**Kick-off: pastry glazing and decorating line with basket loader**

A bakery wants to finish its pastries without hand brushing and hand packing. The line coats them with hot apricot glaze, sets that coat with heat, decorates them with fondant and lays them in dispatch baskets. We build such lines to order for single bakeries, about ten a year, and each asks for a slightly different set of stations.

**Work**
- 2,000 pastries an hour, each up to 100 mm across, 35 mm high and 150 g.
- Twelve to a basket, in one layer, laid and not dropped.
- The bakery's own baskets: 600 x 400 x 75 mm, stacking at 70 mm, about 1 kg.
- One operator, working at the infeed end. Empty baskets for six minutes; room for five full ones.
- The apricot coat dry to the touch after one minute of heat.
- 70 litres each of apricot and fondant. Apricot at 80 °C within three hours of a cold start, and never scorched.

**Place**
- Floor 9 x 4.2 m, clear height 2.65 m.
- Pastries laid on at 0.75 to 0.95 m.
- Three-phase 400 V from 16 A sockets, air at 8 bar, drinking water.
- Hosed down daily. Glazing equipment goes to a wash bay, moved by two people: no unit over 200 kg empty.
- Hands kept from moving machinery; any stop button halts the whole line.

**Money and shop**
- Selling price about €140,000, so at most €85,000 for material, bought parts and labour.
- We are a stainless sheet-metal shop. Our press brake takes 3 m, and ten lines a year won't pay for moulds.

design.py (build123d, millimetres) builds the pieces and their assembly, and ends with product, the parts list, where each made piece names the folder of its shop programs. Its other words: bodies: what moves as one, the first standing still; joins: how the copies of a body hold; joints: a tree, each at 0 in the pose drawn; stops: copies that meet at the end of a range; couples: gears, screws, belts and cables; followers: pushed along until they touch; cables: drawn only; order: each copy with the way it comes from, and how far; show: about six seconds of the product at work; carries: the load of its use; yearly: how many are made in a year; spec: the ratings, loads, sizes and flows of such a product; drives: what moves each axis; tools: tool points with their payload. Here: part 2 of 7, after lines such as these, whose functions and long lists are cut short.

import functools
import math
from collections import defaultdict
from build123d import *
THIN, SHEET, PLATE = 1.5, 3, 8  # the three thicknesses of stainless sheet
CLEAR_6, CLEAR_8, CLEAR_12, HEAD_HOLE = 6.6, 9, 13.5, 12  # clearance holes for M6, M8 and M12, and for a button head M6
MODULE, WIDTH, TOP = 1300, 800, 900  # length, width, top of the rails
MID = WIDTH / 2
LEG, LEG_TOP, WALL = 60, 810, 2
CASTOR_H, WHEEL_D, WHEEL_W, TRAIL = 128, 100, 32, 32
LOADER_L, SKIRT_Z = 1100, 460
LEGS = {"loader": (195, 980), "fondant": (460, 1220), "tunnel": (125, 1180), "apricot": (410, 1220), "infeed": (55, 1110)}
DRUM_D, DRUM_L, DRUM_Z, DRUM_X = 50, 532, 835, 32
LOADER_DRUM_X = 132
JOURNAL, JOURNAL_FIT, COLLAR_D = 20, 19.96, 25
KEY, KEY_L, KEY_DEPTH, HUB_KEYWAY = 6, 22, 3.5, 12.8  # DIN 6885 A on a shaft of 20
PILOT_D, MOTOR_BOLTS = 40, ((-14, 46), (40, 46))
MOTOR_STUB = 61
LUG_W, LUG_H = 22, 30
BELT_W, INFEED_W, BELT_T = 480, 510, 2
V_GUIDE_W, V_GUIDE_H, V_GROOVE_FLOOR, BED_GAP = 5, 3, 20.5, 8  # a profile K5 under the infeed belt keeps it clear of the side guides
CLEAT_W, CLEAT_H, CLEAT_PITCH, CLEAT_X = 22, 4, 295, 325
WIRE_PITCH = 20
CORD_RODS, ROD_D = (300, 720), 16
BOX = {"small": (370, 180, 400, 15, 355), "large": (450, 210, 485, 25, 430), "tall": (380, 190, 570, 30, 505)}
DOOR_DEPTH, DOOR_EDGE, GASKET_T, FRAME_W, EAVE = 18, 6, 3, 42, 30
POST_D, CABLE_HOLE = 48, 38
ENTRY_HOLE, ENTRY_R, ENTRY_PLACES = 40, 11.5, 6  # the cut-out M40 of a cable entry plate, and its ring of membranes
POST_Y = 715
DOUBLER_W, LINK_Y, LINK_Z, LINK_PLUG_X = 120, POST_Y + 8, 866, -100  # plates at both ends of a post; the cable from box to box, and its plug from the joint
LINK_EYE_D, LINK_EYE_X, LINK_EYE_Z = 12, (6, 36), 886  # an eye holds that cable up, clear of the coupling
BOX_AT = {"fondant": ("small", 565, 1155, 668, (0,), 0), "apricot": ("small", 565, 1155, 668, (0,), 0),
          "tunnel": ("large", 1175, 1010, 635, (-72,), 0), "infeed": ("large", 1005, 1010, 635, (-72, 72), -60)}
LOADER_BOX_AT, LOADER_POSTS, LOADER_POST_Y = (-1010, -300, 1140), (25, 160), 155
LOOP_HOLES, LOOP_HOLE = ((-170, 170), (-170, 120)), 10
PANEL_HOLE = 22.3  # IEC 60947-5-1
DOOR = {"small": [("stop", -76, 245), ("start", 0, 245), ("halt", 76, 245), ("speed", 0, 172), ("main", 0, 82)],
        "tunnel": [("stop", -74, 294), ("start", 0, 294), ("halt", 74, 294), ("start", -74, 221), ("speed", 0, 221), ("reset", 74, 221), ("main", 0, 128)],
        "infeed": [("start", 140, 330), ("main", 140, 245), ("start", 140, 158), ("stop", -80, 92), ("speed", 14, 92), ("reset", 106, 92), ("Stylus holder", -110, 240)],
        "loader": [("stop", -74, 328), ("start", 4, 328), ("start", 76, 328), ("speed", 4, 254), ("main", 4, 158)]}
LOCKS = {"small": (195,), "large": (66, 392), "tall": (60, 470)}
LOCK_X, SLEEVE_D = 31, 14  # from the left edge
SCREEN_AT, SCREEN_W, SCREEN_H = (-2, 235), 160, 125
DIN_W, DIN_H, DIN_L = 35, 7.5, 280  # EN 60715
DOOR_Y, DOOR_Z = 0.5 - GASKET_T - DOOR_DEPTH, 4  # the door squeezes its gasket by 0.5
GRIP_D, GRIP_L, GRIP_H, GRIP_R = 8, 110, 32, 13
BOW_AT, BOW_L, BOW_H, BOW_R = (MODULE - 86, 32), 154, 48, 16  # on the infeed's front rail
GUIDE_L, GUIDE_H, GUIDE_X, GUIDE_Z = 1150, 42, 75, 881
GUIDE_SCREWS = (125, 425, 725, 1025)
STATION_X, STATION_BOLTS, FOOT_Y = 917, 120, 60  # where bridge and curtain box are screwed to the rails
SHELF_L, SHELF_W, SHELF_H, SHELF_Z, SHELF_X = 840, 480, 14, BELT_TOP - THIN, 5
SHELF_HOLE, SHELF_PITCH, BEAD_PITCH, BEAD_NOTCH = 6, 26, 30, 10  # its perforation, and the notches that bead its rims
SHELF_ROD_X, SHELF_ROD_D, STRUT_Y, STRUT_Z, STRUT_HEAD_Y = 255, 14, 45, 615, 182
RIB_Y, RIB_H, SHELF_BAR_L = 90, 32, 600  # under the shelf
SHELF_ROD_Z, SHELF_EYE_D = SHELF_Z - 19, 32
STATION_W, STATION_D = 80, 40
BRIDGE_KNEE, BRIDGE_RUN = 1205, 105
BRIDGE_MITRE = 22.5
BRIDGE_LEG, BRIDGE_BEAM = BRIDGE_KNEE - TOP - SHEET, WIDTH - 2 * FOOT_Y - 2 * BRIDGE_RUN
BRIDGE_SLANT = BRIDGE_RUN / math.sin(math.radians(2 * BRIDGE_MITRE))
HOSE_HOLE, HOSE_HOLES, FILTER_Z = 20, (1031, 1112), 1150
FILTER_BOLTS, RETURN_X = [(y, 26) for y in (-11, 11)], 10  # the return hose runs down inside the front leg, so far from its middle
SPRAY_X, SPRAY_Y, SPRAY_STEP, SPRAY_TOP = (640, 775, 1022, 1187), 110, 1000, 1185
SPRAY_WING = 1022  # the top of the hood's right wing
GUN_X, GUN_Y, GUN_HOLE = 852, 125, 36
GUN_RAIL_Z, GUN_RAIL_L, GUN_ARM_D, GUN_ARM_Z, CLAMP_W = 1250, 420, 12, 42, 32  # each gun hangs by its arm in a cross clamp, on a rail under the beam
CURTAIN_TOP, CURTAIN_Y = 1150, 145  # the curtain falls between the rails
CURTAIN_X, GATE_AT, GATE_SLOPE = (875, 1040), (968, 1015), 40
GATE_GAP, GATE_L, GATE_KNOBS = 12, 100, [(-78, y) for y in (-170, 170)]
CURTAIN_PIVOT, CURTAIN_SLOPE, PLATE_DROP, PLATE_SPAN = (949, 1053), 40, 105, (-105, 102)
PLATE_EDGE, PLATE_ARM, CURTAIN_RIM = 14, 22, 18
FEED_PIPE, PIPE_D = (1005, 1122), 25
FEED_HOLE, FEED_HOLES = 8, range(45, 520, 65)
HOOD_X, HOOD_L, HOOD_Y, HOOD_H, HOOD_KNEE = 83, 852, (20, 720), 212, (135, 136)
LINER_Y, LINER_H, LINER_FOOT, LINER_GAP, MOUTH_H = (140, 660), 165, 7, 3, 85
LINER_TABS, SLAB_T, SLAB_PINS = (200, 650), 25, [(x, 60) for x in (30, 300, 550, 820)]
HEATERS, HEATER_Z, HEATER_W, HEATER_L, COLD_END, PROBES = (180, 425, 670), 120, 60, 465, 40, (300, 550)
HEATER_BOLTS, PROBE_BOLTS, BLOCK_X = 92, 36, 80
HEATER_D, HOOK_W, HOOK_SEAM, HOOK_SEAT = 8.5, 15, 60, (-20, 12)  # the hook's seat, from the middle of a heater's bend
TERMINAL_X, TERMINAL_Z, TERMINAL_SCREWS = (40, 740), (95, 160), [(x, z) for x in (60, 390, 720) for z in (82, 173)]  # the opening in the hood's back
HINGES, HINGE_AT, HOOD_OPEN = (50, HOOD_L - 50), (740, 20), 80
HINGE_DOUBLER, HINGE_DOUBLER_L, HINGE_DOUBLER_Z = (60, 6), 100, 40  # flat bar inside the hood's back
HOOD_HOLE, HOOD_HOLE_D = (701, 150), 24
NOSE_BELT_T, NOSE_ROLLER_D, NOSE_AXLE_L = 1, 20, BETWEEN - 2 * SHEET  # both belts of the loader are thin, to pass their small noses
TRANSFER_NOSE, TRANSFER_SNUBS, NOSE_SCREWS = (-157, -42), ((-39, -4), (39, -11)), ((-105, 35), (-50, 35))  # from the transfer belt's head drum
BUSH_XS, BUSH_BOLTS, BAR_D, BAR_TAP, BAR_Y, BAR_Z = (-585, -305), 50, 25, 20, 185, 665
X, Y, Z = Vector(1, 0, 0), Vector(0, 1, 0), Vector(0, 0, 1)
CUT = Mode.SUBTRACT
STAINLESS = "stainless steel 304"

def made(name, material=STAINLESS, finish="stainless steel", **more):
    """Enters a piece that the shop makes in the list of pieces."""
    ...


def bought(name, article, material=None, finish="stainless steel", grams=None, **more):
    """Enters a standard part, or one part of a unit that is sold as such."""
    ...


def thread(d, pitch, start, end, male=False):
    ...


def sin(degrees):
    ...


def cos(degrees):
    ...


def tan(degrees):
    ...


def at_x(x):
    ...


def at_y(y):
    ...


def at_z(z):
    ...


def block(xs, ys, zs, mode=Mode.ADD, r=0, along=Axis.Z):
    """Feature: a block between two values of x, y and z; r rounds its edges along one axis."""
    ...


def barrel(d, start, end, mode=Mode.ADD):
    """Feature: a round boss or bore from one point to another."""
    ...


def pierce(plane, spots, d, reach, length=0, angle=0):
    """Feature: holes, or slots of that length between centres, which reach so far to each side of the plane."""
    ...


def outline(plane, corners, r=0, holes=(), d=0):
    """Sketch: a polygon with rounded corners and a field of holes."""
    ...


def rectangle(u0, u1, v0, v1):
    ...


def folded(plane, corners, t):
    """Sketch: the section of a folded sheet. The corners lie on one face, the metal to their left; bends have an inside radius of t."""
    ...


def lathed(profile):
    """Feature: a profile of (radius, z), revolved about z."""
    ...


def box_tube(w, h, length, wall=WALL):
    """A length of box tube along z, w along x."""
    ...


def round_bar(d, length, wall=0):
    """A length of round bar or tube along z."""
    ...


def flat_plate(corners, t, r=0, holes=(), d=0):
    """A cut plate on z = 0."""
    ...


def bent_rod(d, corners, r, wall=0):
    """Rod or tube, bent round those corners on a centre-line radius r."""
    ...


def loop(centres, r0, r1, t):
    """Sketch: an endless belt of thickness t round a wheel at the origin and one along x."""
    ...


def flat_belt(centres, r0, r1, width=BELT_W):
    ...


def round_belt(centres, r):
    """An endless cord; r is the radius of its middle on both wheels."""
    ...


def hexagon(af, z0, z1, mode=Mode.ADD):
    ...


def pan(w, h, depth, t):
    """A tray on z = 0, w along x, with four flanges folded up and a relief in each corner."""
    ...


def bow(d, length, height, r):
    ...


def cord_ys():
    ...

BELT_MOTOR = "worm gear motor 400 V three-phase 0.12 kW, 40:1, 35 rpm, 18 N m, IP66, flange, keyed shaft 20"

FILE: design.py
@bought("Belt motor", BELT_MOTOR, "aluminium", "light grey paint", 5400)
def make_belt_motor():
    """Flange on z = 0, shaft towards -z, motor along +x and below the shaft"""
    with BuildPart() as case:
        block((-28, 52), (-54, 40), (0, 6), r=8)
        barrel(PILOT_D, (0, 0, 0), (0, 0, -2.5))
        barrel(60, (0, 0, 0), (0, 0, 32))
        block((-40, 42), (-36, 57), (30, 93), r=10)
        for d, x0, x1 in ((80, 42, 56), (104, 56, 200), (112, 200, 250)):  # adapter, stator, fan cowl
            barrel(d, (x0, 30, 62), (x1, 30, 62))
        block((90, 165), (70, 115), (27, 97), r=6, along=Axis.Y)  # terminal box
        barrel(26, (0, 0, -3), (0, 0, 80), CUT)
        barrel(62, (0, 0, 50), (0, 0, 74), CUT)
        pierce(at_z(3), [(u, -v) for u, v in MOTOR_BOLTS], CLEAR_6, 4)
    return case.part


@bought("Belt motor shaft", BELT_MOTOR, STAINLESS, "bright steel", 620)
def make_belt_motor_shaft():
    with BuildPart() as shaft:
        barrel(25.9, (0, 0, -2), (0, 0, 79.9))
        barrel(60, (0, 0, 50.1), (0, 0, 73.9))  # worm wheel
        barrel(JOURNAL_FIT, (0, 0, 0), (0, 0, -MOTOR_STUB))
        block((0, JOURNAL / 2 - KEY_DEPTH + KEY), (-KEY / 2, KEY / 2), (3 - MOTOR_STUB, 3 + KEY_L - MOTOR_STUB))  # its key
    return shaft.part


@bought("Cord", "polyurethane round cord 5 mm with polyester core, food grade, welded endless", "TPU", "#1f3f9e plastic", 64)
def make_cord():
    return round_belt(MODULE - 2 * DRUM_X, DRUM_D / 2)


INFEED_BELT = "polyurethane conveyor belt 510 x 2, food grade, spliced in place, with welded cleats and V-guide K5"


@bought("Infeed belt", INFEED_BELT, "TPU", "#f0ece0 plastic", 2830)
def make_infeed_belt():
    centres, r = MODULE - 2 * DRUM_X, DRUM_D / 2
    with BuildPart() as belt:
        add(flat_belt(centres, r, r, INFEED_W))
        extrude(loop(centres, r - V_GUIDE_H, r - V_GUIDE_H, V_GUIDE_H + 1), amount=V_GUIDE_W / 2, both=True)
    return belt.part


@bought("Cleat", INFEED_BELT, "TPU", "#1c2c70 plastic", 45)
def make_cleat():
    with BuildPart() as cleat:
        extrude(outline(at_z(-INFEED_W / 2), [(-CLEAT_W / 2, 0), (CLEAT_W / 2, 0), (CLEAT_W / 2 - 3, CLEAT_H), (3 - CLEAT_W / 2, CLEAT_H)]), amount=INFEED_W)
    return cleat.part


@bought("Transfer belt", "polyurethane conveyor belt 480 x 1, matt grip face, fabric core, food grade, spliced in place, 2345 long", "TPU", "#5a68d0 plastic", 1300)
def make_transfer_belt():
    """It runs on over the head drum and down to its nose, 5 above the shuttle's belt. Two snub rollers wrap its lower run round that drum"""
    head, tail = ((Vector(x, 0), DRUM_D / 2) for x in (0, LOADER_L - DRUM_X - LOADER_DRUM_X))
    before, behind = ((Vector(at), -NOSE_ROLLER_D / 2 - NOSE_BELT_T) for at in TRANSFER_SNUBS)
    with BuildPart() as belt:
        extrude(wrapped([(Vector(TRANSFER_NOSE), NOSE_ROLLER_D / 2), head, tail, behind, head, before], NOSE_BELT_T), amount=BELT_W / 2, both=True)
    return belt.part


@bought("Wire belt", "stainless wire-link belt 480 wide, pitch 20, to 500 C, closed in place", STAINLESS, "#8a7d66 steel", 2400)
def make_wire_belt():
    centres, r = MODULE - 2 * DRUM_X, DRUM_D / 2
    with BuildPart() as belt:
        band = loop(centres, r, r, BELT_T)
        for z in (-BELT_W / 2, -122, -4, 114, BELT_W / 2 - 8):  # rows of links
            extrude(at_z(z) * band, amount=8, dir=Z)
        with BuildSketch(at_z(1 - BELT_W / 2)):  # cross wires, left out where they lie between the drum's pins
            with Locations((centres / 2, 0)):
                with GridLocations(WIRE_PITCH, 2 * r + BELT_T, int(centres / WIRE_PITCH) - 1, 2):
                    Rectangle(4, BELT_T - 0.4)
        extrude(amount=BELT_W - 2)
    return belt.part


@made("Belt guide", "acetal (POM)", "#1c2c70 plastic")
def make_belt_guide():
    return flat_plate(rectangle(0, GUIDE_L, -GUIDE_H / 2, GUIDE_H / 2), PLATE, 2, [(x, 0) for x in GUIDE_SCREWS], CLEAR_6)


@made("Shelf", finish="#e4dfd0 steel")
def make_shelf():
    half = SHELF_W / 2
    with BuildPart() as shelf:
        extrude(folded(at_x(0), [(-half, SHELF_H), (-half, 0), (half, 0), (half, SHELF_H)], THIN), amount=SHELF_L, dir=X)
        pierce(at_y(0), [(x, SHELF_H) for x in range(BEAD_PITCH, SHELF_L, BEAD_PITCH)], BEAD_NOTCH, SHELF_W)
        pierce(at_z(0), field((15, SHELF_L - 15), (20 - half, half - 20), SHELF_PITCH, SHELF_PITCH * sin(60)), SHELF_HOLE, SHEET)
    return shelf.part


@made("Shelf eye")
def make_shelf_eye():
    r = SHELF_EYE_D / 2
    with BuildPart() as eye:
        with BuildSketch():
            Circle(r)
            Rectangle(2 * r, SHELF_Z - SHELF_ROD_Z, align=(Align.CENTER, Align.MIN))
            Circle(SHELF_ROD_D / 2 + 0.1, mode=CUT)
        extrude(amount=SHEET)
    return eye.part


@made("Shelf rod")
def make_shelf_rod():
    """One lies on the struts, and one is the bead of the shelf's outer edge."""
    return round_bar(SHELF_ROD_D, SHELF_W)


@made("Shelf bar")
def make_shelf_bar():
    return round_bar(ROD_D, SHELF_BAR_L)  # from rail to rail


@made("Shelf rib")
def make_shelf_rib():
    corners = [(SHELF_X, 0), (SHELF_L - 20, 0), (SHELF_L - 20, -PLATE), (SHELF_ROD_X + 25, -RIB_H), (SHELF_X, -RIB_H)]
    return flat_plate(corners, PLATE, 1, [(SHELF_ROD_X, SHELF_ROD_Z - SHELF_Z)], SHELF_ROD_D + 0.2)


def strut_line():
    """From the infeed's right leg to the rod under the shelf."""
    return Vector(MODULE + SHELF_ROD_X - LEGS["infeed"][1] - LEG / 2, STRUT_HEAD_Y - STRUT_Y, SHELF_ROD_Z - STRUT_Z)


def strut_slope():
    return strut_line().get_angle(X)


def mitre(z, angle, keep):
    """Feature: a saw cut through (0, 0, z) that rises along y by the angle."""
    split(bisect_by=Plane(origin=(0, 0, z), x_dir=X, z_dir=(0, -sin(angle), cos(angle))), keep=keep)


@made("Shelf strut")
def make_shelf_strut():
    r, splay = SHELF_ROD_D / 2, 90 - strut_line().get_angle(Y)
    with BuildPart() as strut:
        barrel(SHELF_ROD_D, (0, 0, -SHELF_ROD_D), (0, 0, strut_line().length - r / cos(splay) - r * tan(splay)))
        mitre(0, strut_slope(), Keep.TOP)
    return strut.part


@made("Grip")
def make_grip():
    return bow(GRIP_D, GRIP_L, GRIP_H, GRIP_R)


@made("Sensor bow")
def make_sensor_bow():
    return bow(GRIP_D, BOW_L, BOW_H, BOW_R)


PHOTOCELL, PHOTOCELL_DROP = "diffuse photocell 24 V, range 600, IP69K, with a clamp for rods of 8, tapped M6", 40


@bought("Sensor clamp", PHOTOCELL, "PA6-GF30", "black plastic", 20, threads=[thread(6, 1, (0, 0, 12), (0, 0, GRIP_D / 2))])
def make_sensor_clamp():
    """The rod lies along x."""
    with BuildPart() as clamp:
        block((-15, 15), (-10, 14), (-8, 12), r=3, along=Axis.X)
        pierce(at_x(0), [(-10, 0)], GRIP_D + 0.04, 16, 20)
        barrel(6, (0, 0, 0), (0, 0, 12), CUT)
    return clamp.part


@bought("Infeed sensor", PHOTOCELL, STAINLESS, "bright steel", 60)
def make_infeed_sensor():
    """It looks down over the side guide, and sees that pastries have been laid on."""
    with BuildPart() as body:
        block((-9, 9), (-7, 11), (-34, -8), r=3)
        barrel(9, (0, 0, -34), (0, 0, -PHOTOCELL_DROP))  # cable gland
        barrel(12, (0, 9, -16), (0, 15, -17))  # lens
    return body.part


@bought("Wing screw", "wing screw M6x12, stainless, plastic wings", "PA6", "black plastic", 8, threads=[thread(6, 1, (0, 0, 0), (0, 0, -12), True)])
def make_wing_screw():
    with BuildPart() as screw:
        lathed([(0, -12), (3, -12), (3, 0), (7, 0), (6, 8), (0, 8)])
        block((-18, 18), (-3, 3), (1, 11), r=4, along=Axis.Y)
    return screw.part


@made("Tab")
def make_tab():
    return flat_plate(rectangle(-15, 15, -15, 15), SHEET, 1, [(0, 0)], CLEAR_6)


CASTOR = "swivel castor, stainless, white nylon wheel 100 x 32, stem M12 x 25, 150 kg"
STEM = [thread(12, 1.75, (0, 0, 0), (0, 0, 25), True)]


def castor_fork(brake):
    axle = (TRAIL, WHEEL_D / 2 - CASTOR_H)
    with BuildPart() as fork:
        lathed([(0, 25), (6, 25), (6, 0), (26, 0), (29, -6), (29, -18), (0, -18)])
        for y in (-21, 18.5):
            extrude(outline(at_y(y), [(-20, -16), (40, -16), (TRAIL + 11, axle[1] - 10), (TRAIL - 10, axle[1] - 10)], 5), amount=2.5, dir=Y)
        block((0, 40), (-21, 21), (-20, -16))
        barrel(12, (TRAIL, -25, axle[1]), (TRAIL, 25, axle[1]))
        if brake:
            extrude(outline(at_y(-16), [(30, -16), (72, -20), (102, -44), (100, -47), (70, -25), (30, -20)]), amount=32, dir=Y)
    return fork.part


@bought("Castor fork", CASTOR, STAINLESS, grams=380, threads=STEM)
def make_castor_fork():
    return castor_fork(False)


@bought("Brake castor fork", CASTOR, STAINLESS, grams=460, threads=STEM)
def make_brake_castor_fork():
    return castor_fork(True)


@bought("Castor wheel", CASTOR, "PA6", "white plastic", 170)
def make_castor_wheel():
    r, w = WHEEL_D / 2, WHEEL_W / 2
    half = [(6.05, 18), (15, 18), (17, 8), (r - 14, 8), (r - 11, w), (r - 3, w), (r, w - 4)]
    with BuildPart() as wheel:
        lathed([*half, *((a, -z) for a, z in half[::-1])])
    return wheel.part


def toggle_latch(length):
    """Shut, with the joint of two modules at x = 0 and the rail on z = 0."""
    with BuildPart() as latch:
        block((-length, -12), (-14, 14), (0, 2))
        block((-45, -14), (-14, 14), (0, 16), r=5, along=Axis.Y)
        extrude(outline(at_y(-12), [(-length - 12, 9), (-40, 12), (-40, 19), (-length - 12, 12)]), amount=24, dir=Y)  # lever
        block((-36, 40), (-18, 18), (6, 11))  # bail
        block((-14, 35), (-13, 13), (5, 12), CUT)
    return latch.part


@bought("Toggle latch", "toggle latch 110 x 36, stainless, weld-on, with bail", STAINLESS, grams=95)
def make_toggle_latch():
    return toggle_latch(62)


@bought("Long toggle latch", "toggle latch 230 x 36, stainless, weld-on, adjustable, with bail", STAINLESS, grams=190)
def make_long_toggle_latch():
    return toggle_latch(185)


@bought("Catch plate", "catch plate for toggle latch, stainless, weld-on", STAINLESS, grams=30)
def make_catch_plate():
    with BuildPart() as catch:
        block((12, 58), (-20, 20), (0, 2))
        block((27, 35), (-10, 10), (0, 15), r=2, along=Axis.Y)
    return catch.part


# ---------------------------------------------------------------- Control boxes: the front of the shell on y = 0, its underside on z = 0

def box_outline(size):
    _, depth, front, slope, _ = BOX[size]
    eave = front - EAVE * tan(slope)
    return [(0, 0), (depth, 0), (depth, front + depth * tan(slope)), (-EAVE, eave), (-EAVE, eave - 16), (0, eave - 16)]


def roof_plane(size, x):
    _, depth, front, slope, _ = BOX[size]
    return Plane(origin=(x, 0.45 * depth, front + 0.45 * depth * tan(slope)), x_dir=X, z_dir=(0, -sin(slope), cos(slope)))


def box_shell(size, posts, post_y, lamp_x):
    """Floor, back and sloping roof in one piece."""
    width = BOX[size][0] - 2 * THIN
    with BuildPart() as shell:
        extrude(folded(at_x(-width / 2), [(THIN, 0), *box_outline(size)[1:5]], THIN), amount=width, dir=X)
        pierce(at_z(0), [(x, post_y) for x in posts], ENTRY_HOLE, SHEET)
        pierce(roof_plane(size, lamp_x), [(0, 0)], PANEL_HOLE, SHEET)
    return shell.part


def module_shell(module):
    size, _, _, front, posts, lamp_x = BOX_AT[module]
    return box_shell(size, posts, POST_Y - front, lamp_x)


@made("Small box shell")
def make_small_box_shell():
    return module_shell("fondant")


@made("Tunnel box shell")
def make_tunnel_box_shell():
    return module_shell("tunnel")


@made("Infeed box shell")
def make_infeed_box_shell():
    return module_shell("infeed")


@made("Loader box shell")
def make_loader_box_shell():
    with BuildPart() as shell:
        add(box_shell("tall", LOADER_POSTS, LOADER_POST_Y, 0))
        pierce(at_z(0), LOOP_HOLES, LOOP_HOLE, SHEET)
    return shell.part


def box_doubler(size, posts, post_y):
    """On the floor of a box, from front to back: it carries the box on its posts"""
    width, depth = BOX[size][:2]
    corners = rectangle(min(posts) - DOUBLER_W / 2, min(max(posts) + DOUBLER_W / 2, width / 2 - 2), THIN + 0.5, depth - 2 * THIN)
    return flat_plate(corners, PLATE, 2, [(x, post_y) for x in posts], POST_D - 2 * WALL)


def module_doubler(module):
    size, _, _, front, posts, _ = BOX_AT[module]
    return box_doubler(size, posts, POST_Y - front)


@made("Small box doubler")
def make_small_box_doubler():
    return module_doubler("fondant")


@made("Tunnel box doubler")
def make_tunnel_box_doubler():
    return module_doubler("tunnel")


@made("Infeed box doubler")
def make_infeed_box_doubler():
    return module_doubler("infeed")


@made("Loader box doubler")
def make_loader_box_doubler():
    return box_doubler("tall", LOADER_POSTS, LOADER_POST_Y)


@made("Small box side")
def make_small_box_side():
    return flat_plate(box_outline("small"), THIN, 1)


@made("Large box side")
def make_large_box_side():
    return flat_plate(box_outline("large"), THIN, 1)


@made("Tall box side")
def make_tall_box_side():
    return flat_plate(box_outline("tall"), THIN, 1)


def ring_plate(outer, inner, t):
    with BuildPart() as ring:
        extrude(outline(Plane.XY, outer), amount=t)
        extrude(outline(Plane.XY, inner, 6), amount=t, mode=CUT)
    return ring.part


def box_front(size):
    width, _, front, slope, door = BOX[size]
    half = width / 2
    return ring_plate(rectangle(THIN - half, half - THIN, 0, front - THIN / cos(slope)), rectangle(FRAME_W + 2 - half, half - FRAME_W + 14, 25, door - 20), THIN)


@made("Small box front")
def make_small_box_front():
    return box_front("small")


@made("Large box front")
def make_large_box_front():
    return box_front("large")


@made("Tall box front")
def make_tall_box_front():
    return box_front("tall")


def gasket(size):
    half, top = BOX[size][0] / 2 - DOOR_EDGE, BOX[size][4]
    return ring_plate(rectangle(-half, half, DOOR_Z, top), rectangle(10 - half, half - 10, DOOR_Z + 10, top - 10), GASKET_T)


@made("Small gasket", "rubber EPDM", "#28307c rubber")
def make_small_gasket():
    return gasket("small")


@made("Large gasket", "rubber EPDM", "#28307c rubber")
def make_large_gasket():
    return gasket("large")


@made("Tall gasket", "rubber EPDM", "#28307c rubber")
def make_tall_gasket():
    return gasket("tall")


def door_middle(size):
    return (DOOR_Z + BOX[size][4]) / 2


def door_size(size):
    return BOX[size][0] - 2 * DOOR_EDGE, BOX[size][4] - DOOR_Z


def door(size, kind):
    """Its face on z = 0, y downward."""
    width, middle = BOX[size][0], door_middle(size)
    with BuildPart() as part:
        add(pan(*door_size(size), DOOR_DEPTH, THIN))
        pierce(at_z(0), [(x, middle - z) for _, x, z in DOOR[kind]], PANEL_HOLE, SHEET)
        pierce(at_z(0), [(LOCK_X - width / 2, middle - z) for z in LOCKS[size]], CLEAR_8, SHEET)
        if kind == "infeed":
            pierce(at_z(0), [(SCREEN_AT[0], middle - SCREEN_AT[1])], PANEL_HOLE, SHEET)
    return part.part


@made("Small door")
def make_small_door():
    return door("small", "small")


@made("Tunnel door")
def make_tunnel_door():
    return door("large", "tunnel")


@made("Infeed door")
def make_infeed_door():
    return door("large", "infeed")


@made("Loader door")
def make_loader_door():
    return door("tall", "loader")


@made("Long post")
def make_long_post():
    return round_bar(POST_D, BOX_AT["fondant"][2] - TOP, WALL)


@made("Short post")
def make_short_post():
    return round_bar(POST_D, BOX_AT["tunnel"][2] - TOP, WALL)


@made("Lock sleeve")
def make_lock_sleeve():
    return round_bar(SLEEVE_D, -DOOR_Y - THIN - PLATE, WALL)  # between the door and the lock's lug


def grommet(hole, wall, bore):
    """In a wall from z = 0 up."""
    r, lip = hole / 2, hole / 2 + 1
    with BuildPart() as ring:
        lathed([(bore / 2, -1.5), (lip, -1.5), (lip, 0), (r, 0), (r, wall), (lip, wall), (lip, wall + 1.5), (bore / 2, wall + 1.5)])
    return ring.part


@bought("Box grommet", "open grommet for a hole of 38", "rubber EPDM", "black rubber", 2)
def make_box_grommet():
    return grommet(CABLE_HOLE, THIN, CABLE_HOLE - 5)


def entry_place(k):
    """Where a cable passes the entry plate: one of the places of its ring, or its middle."""
    return Vector() if k is None else X.rotate(Axis.Z, 360 * k / ENTRY_PLACES) * ENTRY_R


@bought("Cable entry", "snap-in cable entry plate M40, 7 membranes for cables of 4 to 12, IP65, with strain relief", "rubber EPDM", "black rubber", 9)
def make_cable_entry():
    """In a floor from z = 0 up."""
    r, top = ENTRY_HOLE / 2, 7
    with BuildPart() as plate:
        lathed([(0, -1.5), (r + 1, -1.5), (r + 1, 0), (r, 0), (r, THIN), (r + 1.5, THIN), (r + 1.5, top), (0, top)])
        pierce(at_z(top), [tuple(entry_place(k))[:2] for k in (None, *range(ENTRY_PLACES))], 10, top + 0.5)
    return plate.part


@bought("Rail grommet", "open grommet for a hole of 38 in 3 mm sheet", "rubber EPDM", "black rubber", 3)
def make_rail_grommet():
    return grommet(CABLE_HOLE, SHEET, CABLE_HOLE - 5)


@bought("Loop grommet", "grommet for a hole of 10, cable 6", "rubber EPDM", "black rubber", 1)
def make_loop_grommet():
    return grommet(LOOP_HOLE, THIN, 6)


@bought("Sensor grommet", "push-in grommet for a hole of 10 in 3 mm sheet, cable 4", "rubber EPDM", "black rubber", 1)
def make_sensor_grommet():
    r = LOOP_HOLE / 2
    with BuildPart() as sleeve:
        lathed([(2.1, -3), (r - 1, -3), (r + 0.5, 0), (r, 0), (r, SHEET), (r + 2, SHEET), (r + 2, SHEET + 2), (2.1, SHEET + 2)])
    return sleeve.part


STYLUS_OUT, STYLUS_SEAT = 14, 28  # its axis from the door, and its shoulder over the holder's thread


@bought("Stylus holder", "holder for a touch stylus, panel mounting M22", "PA6", "black plastic", 50, threads=[thread(22, 1.5, (0, 0, -THIN), (0, 0, -14), True)])
def make_stylus_holder():
    with BuildPart() as holder:
        block((-15, 15), (-48, STYLUS_SEAT), (0, 26), r=6)
        fillet(holder.edges().group_by(Axis.Z)[-1], 4)
        barrel(22, (0, 0, -14), (0, 0, 0))
        pierce(at_y(0), [(0, STYLUS_OUT)], 9.4, 50)
    return holder.part


@bought("Stylus", "stylus for touch panels, 12 x 165, detectable", "PP", "black plastic", 12)
def make_stylus():
    with BuildPart() as pen:
        lathed([(0, -113), (1.5, -113), (4.5, -100), (4.5, 0), (6, 0), (6, 30), (4, 52), (0, 52)])
    return pen.part


@bought("Link plug", "in-line plug and socket, 400 V 16 A and 6 signal poles, IP67, with cord grips, in a weld-on holder", STAINLESS, grams=260)
def make_link_plug():
    """Along x; it is pulled when the modules are parted"""
    with BuildPart() as plug:
        barrel(26, (-40, 0, 0), (40, 0, 0))
        barrel(18, (-50, 0, 0), (50, 0, 0))
        block((-30, -10), (-10, 10), (0, TOP - SHEET - LINK_Z))
    return plug.part


@bought("Cable eye", "weld-on cable guide 12 x 30, stainless, with rounded mouths", STAINLESS, grams=23)
def make_cable_eye():
    """Along x, under the top of the rear rail. The cable slides in it when its plug is pulled"""
    (start, end), r = LINK_EYE_X, LINK_EYE_D / 2
    with BuildPart() as eye:
        revolve(outline(Plane.XY, rectangle(start, end, r, r + WALL), 0.8), Axis.X)
        block((start + 1, end - 1), (-2, 2), (r + 1, TOP - SHEET - LINK_EYE_Z))
    return eye.part


@bought("Hose grommet", "open grommet for a hole of 20", "silicone", "light grey rubber", 1)
def make_hose_grommet():
    return grommet(HOSE_HOLE, WALL, HOSE_HOLE - 3)


@bought("Hood grommet", "open grommet for a hole of 24, to 200 C", "silicone", "light grey rubber", 1)
def make_hood_grommet():
    return grommet(HOOD_HOLE_D, THIN, HOOD_HOLE_D - 6)


@bought("Blind grommet", "closed grommet for a hole of 24, to 200 C", "silicone", "light grey rubber", 2)
def make_blind_grommet():
    return grommet(HOOD_HOLE_D, THIN, 0)

@bought("Conduit gland", "weld-on conduit gland 18, stainless, with grip", STAINLESS, "#b0a078 steel", 45)
def make_conduit_gland():
    with BuildPart() as gland:
        barrel(HOSE_HOLE - 0.1, (0, 0, -4), (0, 0, 1))
        hexagon(27, 0, 9)
        barrel(25, (0, 0, 0), (0, 0, 22))
        barrel(18.2, (0, 0, -4), (0, 0, 22), CUT)
    return gland.part


@bought("Hinge pin", "weld-on lift-off hinge 8 x 50, stainless, pin half", STAINLESS, grams=16)
def make_hinge_pin():
    with BuildPart() as half:
        barrel(8, (0, 0, -25), (0, 0, 0))
        barrel(4, (0, 0, 0), (0, 0, 14))
        block((-2, 2), (0, 10), (-25, 0))
    return half.part


@bought("Hinge socket", "weld-on lift-off hinge 8 x 50, stainless, socket half", STAINLESS, grams=10)
def make_hinge_socket():
    with BuildPart() as half:
        barrel(8, (0, 0, 0), (0, 0, 25))
        block((-4.3, 0), (-2, 2), (0, 25))
        barrel(4.1, (0, 0, 0), (0, 0, 15), CUT)
    return half.part


@bought("Door lock", "hygienic screw lock, stainless, hexagon head, M8", STAINLESS, grams=35, threads=[thread(8, 1.25, (0, 0, -10), (0, 0, -19), True)])
def make_door_lock():
    with BuildPart() as lock:
        lathed([(0, -19), (4, -19), (4, 0), (10.5, 0), (10.5, 3), (8, 6), (0, 6)])
        hexagon(13, 6, 16)
    return lock.part


# Panel devices for a hole of 22.3 (IEC 60947-5-1): the panel's face on z = 0
BARREL = [thread(22, 1.5, (0, 0, -THIN), (0, 0, -14), True)]
RING = [thread(22, 1.5, (0, 0, -THIN), (0, 0, -8))]


def panel_barrel():
    barrel(22, (0, 0, -14), (0, 0, 3))


def push_button():
    with BuildPart() as button:
        lathed([(0, 0), (15, 0), (15, 10), (13.5, 12), (12, 12), (12, 10.5), (0, 11)])
        panel_barrel()
    return button.part


@bought("Start button", "industrial push button 22 mm, momentary, black", "PA6", "black plastic", 18, threads=BARREL)
def make_start_button():
    return push_button()


@bought("Halt button", "industrial push button 22 mm, momentary, lit 24 V, red", "PA6", "#5c1a20 plastic", 18, threads=BARREL)
def make_halt_button():
    return push_button()


@bought("Reset button", "industrial push button 22 mm, momentary, white", "PA6", "light grey plastic", 18, threads=BARREL)
def make_reset_button():
    return push_button()


STOP, SPEED, MAIN = "emergency stop button 22 mm, 40 mm head, twist release, on a yellow disc", "selector switch 22 mm, 7 steps, with dial", "main switch handle 22 mm, red on yellow, lockable"


@bought("Stop button", STOP, "PA6", "#b8251c plastic", 28, threads=BARREL)
def make_stop_button():
    with BuildPart() as button:
        lathed([(0, 1.5), (14.5, 1.5), (14.5, 12), (10, 12), (10, 20), (20, 20), (20, 29), (17, 36), (9, 39), (0, 39.5)])
        panel_barrel()
    return button.part


@bought("Stop disc", STOP, "PA6", "#eec23a plastic", 5)
def make_stop_disc():
    with BuildPart() as disc:
        lathed([(11, 0), (33, 0), (33, 1.5), (11, 1.5)])
    return disc.part


@bought("Speed knob", SPEED, "PA6", "black plastic", 20, threads=BARREL)
def make_speed_knob():
    with BuildPart() as knob:
        lathed([(0, 1.5), (15, 1.5), (15, 11), (13, 14), (0, 14)])
        block((-4, 4), (-15, 17), (10, 28), r=2)
        panel_barrel()
    return knob.part


@bought("Speed dial", SPEED, "PA6", "white plastic", 5)
def make_speed_dial():
    with BuildPart() as dial:
        lathed([(11, 0), (33, 0), (33, 1.5), (11, 1.5)])
        with BuildSketch(at_z(1.5)):
            with PolarLocations(24, 7, 0, 210):
                Rectangle(8, 1.2)
        extrude(amount=-0.4, mode=CUT)  # a tick for each step
    return dial.part


@bought("Main switch knob", MAIN, "PA6", "#9c1f1c plastic", 25, threads=BARREL)
def make_main_switch_knob():
    with BuildPart() as knob:
        lathed([(0, 8), (24, 8), (24, 18), (22, 20), (0, 20)])
        block((-24, 24), (-6, 6), (18, 36), r=3)
        barrel(22, (0, 0, -14), (0, 0, 9))
    return knob.part


@bought("Main switch plate", MAIN, "PA6", "#e8c860 plastic", 14)
def make_main_switch_plate():
    return flat_plate(rectangle(-31, 31, -31, 31), 8, 5, [(0, 0)], 22)


def contacts(w, h, deep):
    with BuildPart() as body:
        barrel(30, (0, 0, -THIN), (0, 0, -16))
        block((-w / 2, w / 2), (-h / 2, h / 2), (-15, -deep), r=2)
        barrel(22, (0, 0, 0), (0, 0, -14.5), CUT)
    return body.part


@bought("Contact block", "contact blocks for a 22 mm device, 2 channels, 24 V 4 A, with fixing ring", "PA6", "grey plastic", 32, threads=RING)
def make_contact_block():
    return contacts(30, 38, 47)


@bought("Step contacts", "contact blocks for a 22 mm selector of 7 steps, 3 binary-coded contacts, 24 V 4 A, with fixing ring", "PA6", "grey plastic", 40, threads=RING)
def make_step_contacts():
    return contacts(30, 38, 47)


@bought("Legend plate", "self-adhesive legend plate 27 x 12, white", "PC", "white plastic", 1)
def make_legend_plate():
    return flat_plate(rectangle(-13.5, 13.5, -6, 6), 1, 1)


@bought("Switch body", "load-break switch 400 V 25 A, 3-pole, enclosed, IP65, with fixing ring", "PA6", "dark grey plastic", 110, threads=RING)
def make_switch_body():
    return contacts(46, 50, 58)


@bought("Panel nut", "fixing nut M22 x 1.5, stainless", STAINLESS, grams=14, threads=RING)
def make_panel_nut():
    with BuildPart() as nut:
        hexagon(27, -8, -THIN)
        barrel(22, (0, 0, 0), (0, 0, -9), CUT)
    return nut.part


@bought("Roof lamp", "signal dome lamp 24 V 2 W, 22 mm fixing", "PC", "#4a4a40 plastic", 45, threads=BARREL)
def make_roof_lamp():
    with BuildPart() as lamp:
        lathed([(0, 0), (34, 0), (34, 7), (24, 10), (24, 26), (20, 36), (11, 42), (0, 44)])
        panel_barrel()
    return lamp.part


TOUCH = "touch panel 5.7 inch, 24 V 7 W, 22 mm fixing"


@bought("Touch panel", TOUCH, "PC-ABS", "#9aa0a8 plastic", 420, threads=BARREL)
def make_touch_panel():
    with BuildPart() as panel:
        block((-SCREEN_W / 2, SCREEN_W / 2), (-SCREEN_H / 2, SCREEN_H / 2), (0, 12), r=5)
        block((-65, 65), (-48, 42), (10, 12), CUT)
        panel_barrel()
    return panel.part


@bought("Touch screen", TOUCH, "glass", "#4f6690 plastic", 50)
def make_touch_screen():
    with BuildPart() as screen:
        block((-65, 65), (-48, 42), (10, 11.5))
    return screen.part


@bought("Mounting rail", "mounting rail EN 60715 35 x 7.5, stainless, 280 long", STAINLESS, grams=95)
def make_mounting_rail():
    half = [(13.5, 0), (13.5, DIN_H - 1), (DIN_W / 2, DIN_H - 1), (DIN_W / 2, DIN_H), (12.5, DIN_H), (12.5, 1)]
    with BuildPart() as part:
        extrude(outline(at_x(-DIN_L / 2), [*half, *((-y, z) for y, z in half[::-1])]), amount=DIN_L, dir=X)
    return part.part


def rail_device(w, h, deep):
    """A case that snaps onto the mounting rail, with a row of terminals above and below"""
    with BuildPart() as case:
        block((-w / 2, w / 2), (-h / 2, h / 2), (DIN_H, DIN_H + 0.7 * deep))
        block((-w / 2, w / 2), (14 - h / 2, h / 2 - 14), (DIN_H, DIN_H + deep))
        for side in (-1, 1):
            hook = [(DIN_W / 2 + 0.1, DIN_H), (DIN_W / 2 + 0.1, DIN_H - 1.05), (DIN_W / 2 - 0.5, DIN_H - 1.05), (DIN_W / 2 + 0.3, DIN_H - 4), (DIN_W / 2 + 1.5, DIN_H - 4), (DIN_W / 2 + 1.5, DIN_H)]
            extrude(outline(at_x(-w / 2), [(side * y, z) for y, z in hook]), amount=w, dir=X)
    return case.part


DEVICE = {"Power supply": (54, 90, 58), "Logic controller": (72, 90, 58), "Safety relay": (23, 100, 110), "Inverter": (68, 142, 108), "Terminals": (90, 60, 45), "Circuit breaker": (54, 85, 70),
          "Contactor": (45, 78, 86), "Limiter": (36, 90, 60), "Extension": (54, 90, 58), "Temperature controller": (36, 90, 60), "Power controller": (45, 90, 95), "Bath contactor": (45, 77, 95)}


@bought("Power supply", "rail power supply 230 V to 24 V 2.5 A, fused", "PC V0", "light grey plastic", 200)
def make_power_supply():
    return rail_device(*DEVICE["Power supply"])


@bought("Logic controller", "small logic controller 24 V, 8 inputs, 4 relay outputs, RS-485", "PC V0", "grey plastic", 190)
def make_logic_controller():
    return rail_device(*DEVICE["Logic controller"])


@bought("Extension", "extension for the logic controller, 24 V, 12 inputs, 8 outputs", "PC V0", "grey plastic", 160)
def make_extension():
    return rail_device(*DEVICE["Extension"])


@bought("Safety relay", "safety relay 24 V, two channels, manual reset", "PC V0", "yellow plastic", 200)
def make_safety_relay():
    return rail_device(*DEVICE["Safety relay"])


@bought("Inverter", "frequency inverter 400 V 0.37 kW 1.2 A, safe torque off, RS-485", "PC V0", "dark grey plastic", 800)
def make_inverter():
    return rail_device(*DEVICE["Inverter"])


@bought("Terminals", "terminal blocks, 5 of 4 mm2 32 A and 10 of 1.5 mm2, with earth terminals and end stops", "PA6 V0", "#b8b0a0 plastic", 160)
def make_terminals():
    return rail_device(*DEVICE["Terminals"])


@bought("Circuit breaker", "circuit breaker 400 V 16 A, 3-pole, DIN 43880", "PA6 V0", "light grey plastic", 340)
def make_circuit_breaker():
    return rail_device(*DEVICE["Circuit breaker"])


@bought("Temperature controller", "PID temperature controller (thermostat) 24 V, input for Pt100 or thermocouple, logic output 24 V 0.5 A, RS-485", "PC V0", "grey plastic", 130)
def make_temperature_controller():
    return rail_device(*DEVICE["Temperature controller"])


@bought("Power controller", "solid-state relay 400 V 20 A, 3-phase, zero-crossing, on its heat sink", "aluminium", "dark grey plastic", 520)
def make_power_controller():
    return rail_device(*DEVICE["Power controller"])


@bought("Contactor", "contactor 400 V 18 A, 3-pole, coil 24 V", "PA6 V0", "dark grey plastic", 350)
def make_contactor():
    return rail_device(*DEVICE["Contactor"])


@bought("Bath contactor", "contactor for heating loads 400 V 25 A AC-1, 3-pole, low-power coil 24 V 2.4 W with suppressor", "PA6 V0", "dark grey plastic", 490)
def make_bath_contactor():
    """The bath's temperature controller works it. It sheds little heat into the sealed cabinet"""
    return rail_device(*DEVICE["Bath contactor"])


@bought("Limiter", "safety temperature limiter 24 V, manual reset", "PC V0", "light grey plastic", 160)
def make_limiter():
    return rail_device(*DEVICE["Limiter"])


@bought("Sensor", "proximity photocell 24 V, barrel M8 x 1, stainless", STAINLESS, grams=20, threads=[thread(8, 1, (0, 0, 0), (0, 0, -14), True)])
def make_sensor():
    with BuildPart() as sensor:
        barrel(8, (0, 0, -14), (0, 0, 26))
        hexagon(13, 0, 4)
    return sensor.part


# ---------------------------------------------------------------- Spray bridge

def arch_tube(length, start, end):
    """A piece of the bridge: its middle runs along z, the inside of the arch is +y."""
    with BuildPart() as part:
        with Locations((0, 0, -STATION_D)):
            add(box_tube(STATION_W, STATION_D, length + 2 * STATION_D))
        mitre(0, start, Keep.TOP)
        mitre(length, end, Keep.BOTTOM)
    return part.part


@made("Bridge leg")
def make_bridge_leg():
    low, high = (z - TOP - SHEET for z in HOSE_HOLES)
    with BuildPart() as leg:
        add(arch_tube(BRIDGE_LEG, 0, -BRIDGE_MITRE))
        pierce(at_x(0), [(0, high)], HOSE_HOLE, STATION_W)
        barrel(HOSE_HOLE, (0, 0, low), (-STATION_W, 0, low), CUT)
    return leg.part


@made("Bridge knee")
def make_bridge_knee():
    return arch_tube(BRIDGE_SLANT, BRIDGE_MITRE, -BRIDGE_MITRE)


@made("Bridge beam")
def make_bridge_beam():
    return arch_tube(BRIDGE_BEAM, BRIDGE_MITRE, -BRIDGE_MITRE)


@made("Station foot")
def make_station_foot():
    with BuildPart() as foot:
        add(flat_plate(rectangle(-75, 75, -35, SPRAY_Y - FOOT_Y), SHEET, 3, [(-STATION_BOLTS / 2, 0), (STATION_BOLTS / 2, 0)], CLEAR_6))
        pierce(at_z(0), [(RETURN_X, 0)], HOSE_HOLE, 2 * SHEET)  # inside the leg
    return foot.part


FILTER_FLANGE = rectangle(-20, 20, -14, 36)


@made("Filter pad")
def make_filter_pad():
    return flat_plate(FILTER_FLANGE, PLATE, 2, FILTER_BOLTS, 6)  # tapped M6


@bought("Holding valve", "pressure-holding valve DN 10, 3 bar, 110 C, stainless, weld-on, with hose tails", STAINLESS, "bright steel", 190)
def make_holding_valve():
    """It keeps up the guns' pressure and lets the rest of the glaze run back to the tank"""
    with BuildPart() as valve:
        lathed([(5, -5), (HOSE_HOLE / 2 - 0.1, -5), (HOSE_HOLE / 2 - 0.1, 0), (14, 0), (14, 30), (9, 34), (9, 44), (5, 44)])
    return valve.part


@made("Spray hood side")
def make_spray_hood_side():
    a, b, c, d = SPRAY_X
    return flat_plate([(a, TOP), (d, TOP), (d, SPRAY_WING), (c, SPRAY_WING), (c, SPRAY_TOP), (b, SPRAY_TOP), (b, SPRAY_STEP), (a, SPRAY_STEP)], THIN, 3)


@made("Spray hood")
def make_spray_hood():
    (_, b, c, _), width = SPRAY_X, WIDTH - 2 * SPRAY_Y - 2 * THIN
    low = SPRAY_STEP - 8  # longer walls would strike the brake's ram
    with BuildPart() as hood:
        extrude(folded(at_y(-width / 2), [(c, low), (c, SPRAY_TOP), (b, SPRAY_TOP), (b, low)], THIN), amount=width, dir=Y)
        pierce(at_z(SPRAY_TOP), [(GUN_X, -GUN_Y), (GUN_X, GUN_Y)], GUN_HOLE, SHEET)
    return hood.part


@bought("Spray gun", "automatic flat-jet spray gun, 50 degrees, stainless, air-opened needle, mounting arm 12", STAINLESS, "bright steel", 720)
def make_spray_gun():
    with BuildPart() as gun:
        lathed([(0, -30), (6, -30), (9, -14), (11, -14), (11, 0), (16, 0), (16, 60), (19, 60), (19, 92), (7, 94), (7, 104), (11, 104), (11, 118), (0, 118)])
        block((-21, 21), (-21, 21), (14, 56), r=4)
        barrel(16, (0, -48, 32), (0, 48, 32))  # glaze, in and on
        barrel(16, (-48, 0, 32), (0, 0, 32))
        barrel(10, (-36, 0, 78), (0, 0, 78))  # air
        barrel(GUN_ARM_D - 0.04, (0, 0, GUN_ARM_Z), (STATION_X - GUN_X + CLAMP_W, 0, GUN_ARM_Z))
        hexagon(36, 60, 70)
        for way in (-X, Y, -Y):  # union nuts
            barrel(23, way * 26 + 32 * Z, way * 40 + 32 * Z)
    return gun.part


@made("Gun hanger")
def make_gun_hanger():
    top = BRIDGE_KNEE + BRIDGE_RUN - STATION_D / 2 - GUN_RAIL_Z
    return flat_plate([(-16, -16), (16, -16), (30, top), (-30, top)], PLATE, 4, [(0, 0)], CLEAR_8)


@made("Gun rail")
def make_gun_rail():
    return tapped_bar(ROD_D, GUN_RAIL_L, 8, BAR_TAP)


CLAMP_DROP = GUN_RAIL_Z - SPRAY_TOP - GUN_ARM_Z
CLAMP_SCREWS = ((Vector(), X, ROD_D), (-CLAMP_DROP * Z, -Y, GUN_ARM_D))  # the middle of each bore, the side of its screw, and its size


@bought("Cross clamp", "cross clamp for rods of 16 and 12, stainless, tapped M6", STAINLESS, "bright steel", 340, threads=[thread(6, 1, at + way * CLAMP_W / 2, at + way * d / 2) for at, way, d in CLAMP_SCREWS])
def make_cross_clamp():
    half = CLAMP_W / 2
    with BuildPart() as clamp:
        block((-half, half), (-half, half), (-CLAMP_DROP - 14, half), r=5)
        for at, way, d in CLAMP_SCREWS:
            barrel(d + 0.04, at - way.cross(Z) * half, at + way.cross(Z) * half, CUT)
            barrel(6, at, at + way * half, CUT)
    return clamp.part


FILTER = "glaze fine filter with pressure regulator and quick coupling, 16 bar, 110 C"


BOWL_X, BOWL_Z, SPOUT = 55, -58, Vector(104, 0, -20)
BOWL_THREAD, SPOUT_THREAD = (36, 2, (BOWL_X, 0, BOWL_Z), (BOWL_X, 0, BOWL_Z + 12)), (20, 1.5, SPOUT, SPOUT - 12 * X)


@bought("Filter head", FILTER, "PPSU", "black plastic", 300, threads=[thread(*BOWL_THREAD), thread(*SPOUT_THREAD)])
def make_filter_head():
    with BuildPart() as head:
        extrude(outline(at_x(0), FILTER_FLANGE, 2, FILTER_BOLTS, CLEAR_6), amount=5, dir=X)
        block((0, 26), (-14, 14), (-14, 14), r=3, along=Axis.X)
        block((18, 92), (-26, 26), (BOWL_Z, -4), r=8)
        barrel(16, (4, 0, HOSE_HOLES[1] - FILTER_Z), (20, 0, HOSE_HOLES[1] - FILTER_Z))
        barrel(34, SPOUT - 24 * X, SPOUT)
        for d, _, start, end in (BOWL_THREAD, SPOUT_THREAD):
            barrel(d, start, end, CUT)
    return head.part


@bought("Filter bowl", FILTER, STAINLESS, "#cfc8b8 steel", 400, threads=[thread(*BOWL_THREAD, True)])
def make_filter_bowl():
    with BuildPart() as bowl:
        profile = [(0, BOWL_Z + 12), (18, BOWL_Z + 12), (18, BOWL_Z), (30, BOWL_Z), (30, -85), (25, -88), (24, -175), (12, -200), (8, -200), (8, -228), (0, -228)]
        revolve(outline(Plane.XZ, [(BOWL_X + r, z) for r, z in profile]), Axis((BOWL_X, 0, 0), Z))
    return bowl.part


@bought("Filter coupling", FILTER, STAINLESS, "bright steel", 200, threads=[thread(*SPOUT_THREAD, True)])
def make_filter_coupling():
    with BuildPart() as elbow:
        add(bent_rod(20, [SPOUT - 12 * X, (135, 0, -20), (165, 0, -90)], 22))
        barrel(30, (150, 0, -55), (174, 0, -111))
    return elbow.part


# ---------------------------------------------------------------- Curtain box

@made("Curtain post")
def make_curtain_post():
    return box_tube(STATION_W, STATION_D, CURTAIN_TOP - TOP - SHEET - THIN)


@made("Post cap")
def make_post_cap():
    return flat_plate(rectangle(-STATION_W / 2, STATION_W / 2, -STATION_D / 2, STATION_D / 2), THIN, 2 * WALL)


@made("Curtain arm")
def make_curtain_arm():
    return box_tube(STATION_W - 2 * WALL - 16, STATION_D, CURTAIN_Y - FOOT_Y - STATION_D / 2)


GATE_PLANE = Plane(origin=(GATE_AT[0], MID, GATE_AT[1]), x_dir=(cos(GATE_SLOPE), 0, -sin(GATE_SLOPE)), z_dir=(sin(GATE_SLOPE), 0, cos(GATE_SLOPE)))  # under the left wall, x down its slope
TROUGH_W = WIDTH - 2 * CURTAIN_Y - 2 * SHEET


def curtain_wall(corners, holes=()):
    with BuildPart() as wall:
        extrude(folded(at_y(-TROUGH_W / 2), corners, THIN), amount=TROUGH_W, dir=Y)
        if holes:
            pierce(GATE_PLANE, [(u, v - MID) for u, v in holes], CLEAR_6, SHEET)
    return wall.part


@made("Curtain left wall")
def make_curtain_left_wall():
    x = CURTAIN_X[0]
    return curtain_wall([(x - CURTAIN_RIM, CURTAIN_TOP), (x, CURTAIN_TOP), (x, GATE_AT[1] + (GATE_AT[0] - x) * tan(GATE_SLOPE)), GATE_AT], GATE_KNOBS)


@made("Curtain right wall")
def make_curtain_right_wall():
    """It stands square to the gate, which shuts against it."""
    x, foot = CURTAIN_X[1], GATE_PLANE.origin + GATE_PLANE.x_dir * (GATE_GAP + THIN)
    return curtain_wall([(foot.X, foot.Z), (x, foot.Z + (x - foot.X) / tan(GATE_SLOPE)), (x, CURTAIN_TOP), (x + CURTAIN_RIM, CURTAIN_TOP)])


@made("Gate")
def make_gate():
    """It slides on the left wall and sets the curtain's thickness, from 0 to 12"""
    with BuildPart() as gate:
        add(flat_plate(rectangle(GATE_GAP / 2 - GATE_L, GATE_GAP / 2, 0.5 - TROUGH_W / 2, TROUGH_W / 2 - 0.5), SHEET, 1))
        pierce(at_z(0), GATE_KNOBS, CLEAR_6, 2 * SHEET, GATE_GAP)
    return gate.part


@bought("Pipe coupling", "weld-on quick coupling DN 20, stainless", STAINLESS, "bright steel", 140)
def make_pipe_coupling():
    """At work the blue hose is coupled to it."""
    with BuildPart() as coupling:
        lathed([(10, 0), (PIPE_D / 2, 0), (PIPE_D / 2, 8), (16, 8), (16, 42), (10, 42)])
    return coupling.part


@made("Curtain end")
def make_curtain_end():
    with BuildPart() as end:
        extrude(outline(Plane.XY, [(871, CURTAIN_TOP), (871, 1000), (925, 956), (968, 956), (1044, 1020), (1044, CURTAIN_TOP)], 3), amount=SHEET)
        pierce(at_z(0), [FEED_PIPE], PIPE_D + 0.3, 2 * SHEET)
    return end.part


@made("Feed pipe")
def make_feed_pipe():
    with BuildPart() as pipe:
        add(round_bar(PIPE_D, WIDTH - 2 * CURTAIN_Y + 30, WALL))
        for z in FEED_HOLES:  # the fondant runs out along the box
            barrel(FEED_HOLE, (0, 0, z), (0, PIPE_D, z), CUT)
    return pipe.part


@made("Pipe cap")
def make_pipe_cap():
    return round_bar(PIPE_D, SHEET)


@made("Curtain plate")
def make_curtain_plate():
    """It hangs from its pivot, the y axis, by a narrow arm behind each post; the upper end is perforated, for stripes."""
    half, (low, high), edge = MID - CURTAIN_Y + PLATE + THIN, PLATE_SPAN, PLATE_EDGE - PLATE_DROP
    tip = PLATE_ARM * cos(45)
    with BuildPart() as plate:
        extrude(folded(at_x(low), [(-half, tip), (-half, -PLATE_DROP), (half, -PLATE_DROP), (half, tip)], THIN), amount=high - low, dir=X)
        side = [(low, -2 * PLATE_DROP), (high, -2 * PLATE_DROP), (high, edge), (edge + tip, edge), (tip, 0), (0, tip), (low, low + tip)]
        extrude(outline(at_y(0), side, 8), amount=WIDTH, both=True, mode=Mode.INTERSECT)
        pierce(at_y(0), [(0, 0)], 8.3, WIDTH)
        pierce(at_z(-PLATE_DROP), [(high - 15, y) for y in cord_ys()], 6.5, SHEET)
    return plate.part


@bought("Star knob", "star knob 40, M6x12 stud, stainless, DIN 6336", "PA6", "black plastic", 22, threads=[thread(6, 1, (0, 0, 0), (0, 0, -12), True)])
def make_star_knob():
    with BuildPart() as knob:
        lathed([(0, -12), (3, -12), (3, 0), (8, 0), (8, 12), (20, 15), (20, 23), (16, 26), (0, 26)])
        pierce(at_z(20), [(22 * cos(k * 360 / 7), 22 * sin(k * 360 / 7)) for k in range(7)], 11, 9)
    return knob.part


@bought("Plate knob", "star knob 63, M8x9 stud, stainless, DIN 6336", "PA6", "black plastic", 55, threads=[thread(8, 1.25, (0, 0, 0), (0, 0, -9), True)])
def make_plate_knob():
    with BuildPart() as knob:
        lathed([(0, -9), (4, -9), (4, 0), (11, 0), (11, 16), (31.5, 20), (31.5, 31), (26, 35), (0, 35)])
        pierce(at_z(26), [(35 * cos(k * 360 / 7), 35 * sin(k * 360 / 7)) for k in range(7)], 17, 12)
    return knob.part


# ---------------------------------------------------------------- Heat tunnel

def hood_outline():
    return [(HOOD_Y[1], 0), (HOOD_Y[1], HOOD_H), (HOOD_KNEE[0], HOOD_H), (HOOD_Y[0], HOOD_KNEE[1]), (HOOD_Y[0], 0)]


@made("Hood shell")
def make_hood_shell():
    with BuildPart() as shell:
        extrude(folded(at_x(THIN), hood_outline(), THIN), amount=HOOD_L - 2 * THIN, dir=X)
        block(TERMINAL_X, (HOOD_Y[1] - SHEET, HOOD_Y[1]), TERMINAL_Z, CUT, 8, Axis.Y)
        pierce(at_y(HOOD_Y[1]), TERMINAL_SCREWS, CLEAR_6, SHEET)
    return shell.part


@made("Terminal cover")
def make_terminal_cover():
    """Behind it the heaters, their block and the earth stud are wired"""
    return flat_plate(rectangle(TERMINAL_X[0] - 20, TERMINAL_X[1] + 20, TERMINAL_Z[0] - 23, TERMINAL_Z[1] + 23), THIN, 8, TERMINAL_SCREWS, CLEAR_6)


@made("Hood end")
def make_hood_end():
    a, b = LINER_Y[0] + 10, LINER_Y[1] - 10
    return flat_plate([*hood_outline(), (a, 0), (a, MOUTH_H), (b, MOUTH_H), (b, 0)], THIN, 3, [HOOD_HOLE], HOOD_HOLE_D)


@made("Hinge doubler")
def make_hinge_doubler():
    """Behind each hinge leaf, welded to the hood's back and end: it leads the spring's moment into the end"""
    with BuildPart() as doubler:
        with BuildSketch():
            Rectangle(*HINGE_DOUBLER)
        extrude(amount=HINGE_DOUBLER_L)
    return doubler.part


def liner_screws():
    return [(x + side * bolts / 2, HEATER_Z) for xs, bolts in ((HEATERS, HEATER_BOLTS), (PROBES, PROBE_BOLTS)) for x in xs for side in (-1, 1)]


def element_holes():
    return [(x, HEATER_Z) for x in (*(x + side * HEATER_W / 2 for x in HEATERS for side in (-1, 1)), *PROBES)]


def liner_tabs():
    return [(x, y) for x in LINER_TABS for y in (HOOD_Y[0] + THIN + LUG_W - 10, HOOD_Y[1] - THIN - LUG_W + 10)]


@made("Hood liner")
def make_hood_liner():
    """The hot inner skin. It hangs on four screws in slots and ends short of the hood's ends, so it is free to grow by 6"""
    (a, b), (front, rear), edge = LINER_Y, HOOD_Y, THIN + LINER_GAP
    with BuildPart() as liner:
        extrude(folded(at_x(edge), [(rear - edge, LINER_FOOT), (b, LINER_FOOT), (b, LINER_H), (a, LINER_H), (a, LINER_FOOT), (front + edge, LINER_FOOT)], THIN), amount=HOOD_L - 2 * edge, dir=X)
        pierce(at_y(b), element_holes(), 12, SHEET)
        pierce(at_y(b), liner_screws(), CLEAR_6, SHEET)
        pierce(at_z(LINER_FOOT), liner_tabs(), CLEAR_8, SHEET, 2 * LINER_GAP)
    return liner.part


@bought("Insulation", "mineral wool mat 45, to 700 C, cut to size", "mineral wool", "#c8b878", 2600)
def make_insulation():
    (a, _), (front, rear), top = LINER_Y, HOOD_Y, HOOD_H - 1.6
    corners = [(front + 2, 18), (front + 35, 18), (front + 35, LINER_FOOT), (a - 2, LINER_FOOT), (a, LINER_FOOT + 3), (a, LINER_H), (rear - 12, LINER_H), (rear - 12, top), (HOOD_KNEE[0] + 2, top), (front + 2, HOOD_KNEE[1] - 2)]
    with BuildPart() as mat:
        extrude(outline(at_x(THIN), corners), amount=HOOD_L - 2 * THIN, dir=X)
    return mat.part


@bought("Rear insulation", "microporous insulating board 25, 0.025 W/m K, to 1000 C, cut to size", "mineral wool", "#d8d8d0", 900)
def make_rear_insulation():
    """With the liner at 400 C it lets 340 W/m2 through, and the wires behind it stay under 90 C"""
    back = at_y(LINER_Y[1])
    with BuildPart() as slab:
        block((THIN, HOOD_L - THIN), (LINER_Y[1], LINER_Y[1] + SLAB_T), (LINER_FOOT + 3, LINER_H))
        pierce(back, [*element_holes(), (BLOCK_X, HEATER_Z)], 13, SLAB_T)
        pierce(back, liner_screws(), 19, 8)
        pierce(back, SLAB_PINS, 14.5, SLAB_T)
    return slab.part


@bought("Insulation pin", "cup-head weld pin 4 x 25, foot 14, stainless", STAINLESS, grams=8)
def make_insulation_pin():
    with BuildPart() as pin:
        lathed([(0, 0), (7, 0), (7, 1), (2, 1), (2, SLAB_T), (15, SLAB_T), (15, SLAB_T + 0.8), (0, SLAB_T + 0.8)])
    return pin.part


@made("Heater hook")
def make_heater_hook():
    """It hangs from the liner's roof between a heater's legs. The bend lies on its seat, and slides there as it grows"""
    (tip, heel), seat, roof = HOOK_SEAT, HEATER_Z - HEATER_D / 2, LINER_H - THIN
    return flat_plate([(tip, seat), (tip, seat - HOOK_W), (heel + HOOK_W, seat - HOOK_W), (heel + HOOK_SEAM, roof), (heel, roof), (heel, seat)], SHEET, 1)


@bought("Heater", "tubular heating element 400 V 2000 W, radiant, sheath of alloy 800, U 60 x 465, cold ends 40, on a flange for 2 x M6", STAINLESS, "dark grey steel", 420)
def make_heater():
    w = HEATER_W / 2
    with BuildPart() as heater:
        add(bent_rod(HEATER_D, [(-w, COLD_END, 0), (-w, -HEATER_L, 0), (w, -HEATER_L, 0), (w, COLD_END, 0)], 25))
        block((-56, 56), (-2, 0), (-18, 18))
        pierce(at_y(0), [(-HEATER_BOLTS / 2, 0), (HEATER_BOLTS / 2, 0)], CLEAR_6, SHEET)
    return heater.part


@bought("Thermocouple", "sheathed thermocouple type K, 4 x 200, on a flange for 2 x M6", STAINLESS, grams=40)
def make_thermocouple():
    with BuildPart() as probe:
        barrel(4, (0, -200, 0), (0, 0, 0))
        barrel(9, (0, 0, 0), (0, COLD_END, 0))
        block((-28, 28), (-2, 0), (-15, 15))
        pierce(at_y(0), [(-PROBE_BOLTS / 2, 0), (PROBE_BOLTS / 2, 0)], CLEAR_6, SHEET)
    return probe.part


@bought("Heater block", "ceramic terminal block, 4 poles, 400 V 20 A, to 500 C, on a weld-on foot", STAINLESS, "#e8e4d8 plastic", 90)
def make_heater_block():
    with BuildPart() as terminals:
        barrel(12, (0, 0, 0), (0, SLAB_T + 2, 0))
        block((-30, 30), (SLAB_T + 2, SLAB_T + 26), (-12, 12), r=2)
    return terminals.part


HOOD_HINGE = "counterbalance torque hinge, stainless, weld-on: spring 50 N m when shut, friction 12 N m, stop at 80 degrees"
LEAF_Y, LEAF_T = HOOD_Y[1] - HINGE_AT[0], 8


@bought("Hood hinge base", HOOD_HINGE, STAINLESS, grams=620)
def make_hood_hinge_base():
    floor, face = -HINGE_AT[1], LEAF_Y + LEAF_T
    stop = [(face * cos(HOOD_OPEN) + z * sin(HOOD_OPEN), z * cos(HOOD_OPEN) - face * sin(HOOD_OPEN)) for z in (30, 45)]
    with BuildPart() as base:
        barrel(12, (-45, 0, 0), (45, 0, 0))
        for a, b in ((-45, -15.1), (15.1, 45)):
            barrel(36, (a, 0, 0), (b, 0, 0))
            block((a, b), (-10, 32), (floor, -10))
        extrude(outline(at_x(-45), [*stop, *((y, floor) for y, _ in stop[::-1])]), amount=90, dir=X)
    return base.part


@bought("Hood hinge leaf", HOOD_HINGE, STAINLESS, grams=380)
def make_hood_hinge_leaf():
    with BuildPart() as leaf:
        barrel(36, (-15, 0, 0), (15, 0, 0))
        block((-15, 15), (LEAF_Y, LEAF_Y + LEAF_T), (0, 22))
        block((-45, 45), (LEAF_Y, LEAF_Y + LEAF_T), (22, 50))
        barrel(12.1, (-15, 0, 0), (15, 0, 0), CUT)
    return leaf.part


@bought("Hood switch", "coded safety switch 24 V, two channels, stainless, to 105 C, on a weld-on foot", STAINLESS, grams=70)
def make_hood_switch():
    with BuildPart() as switch:
        block((-12, 12), (-18, 18), (0, 13), r=2)
    return switch.part
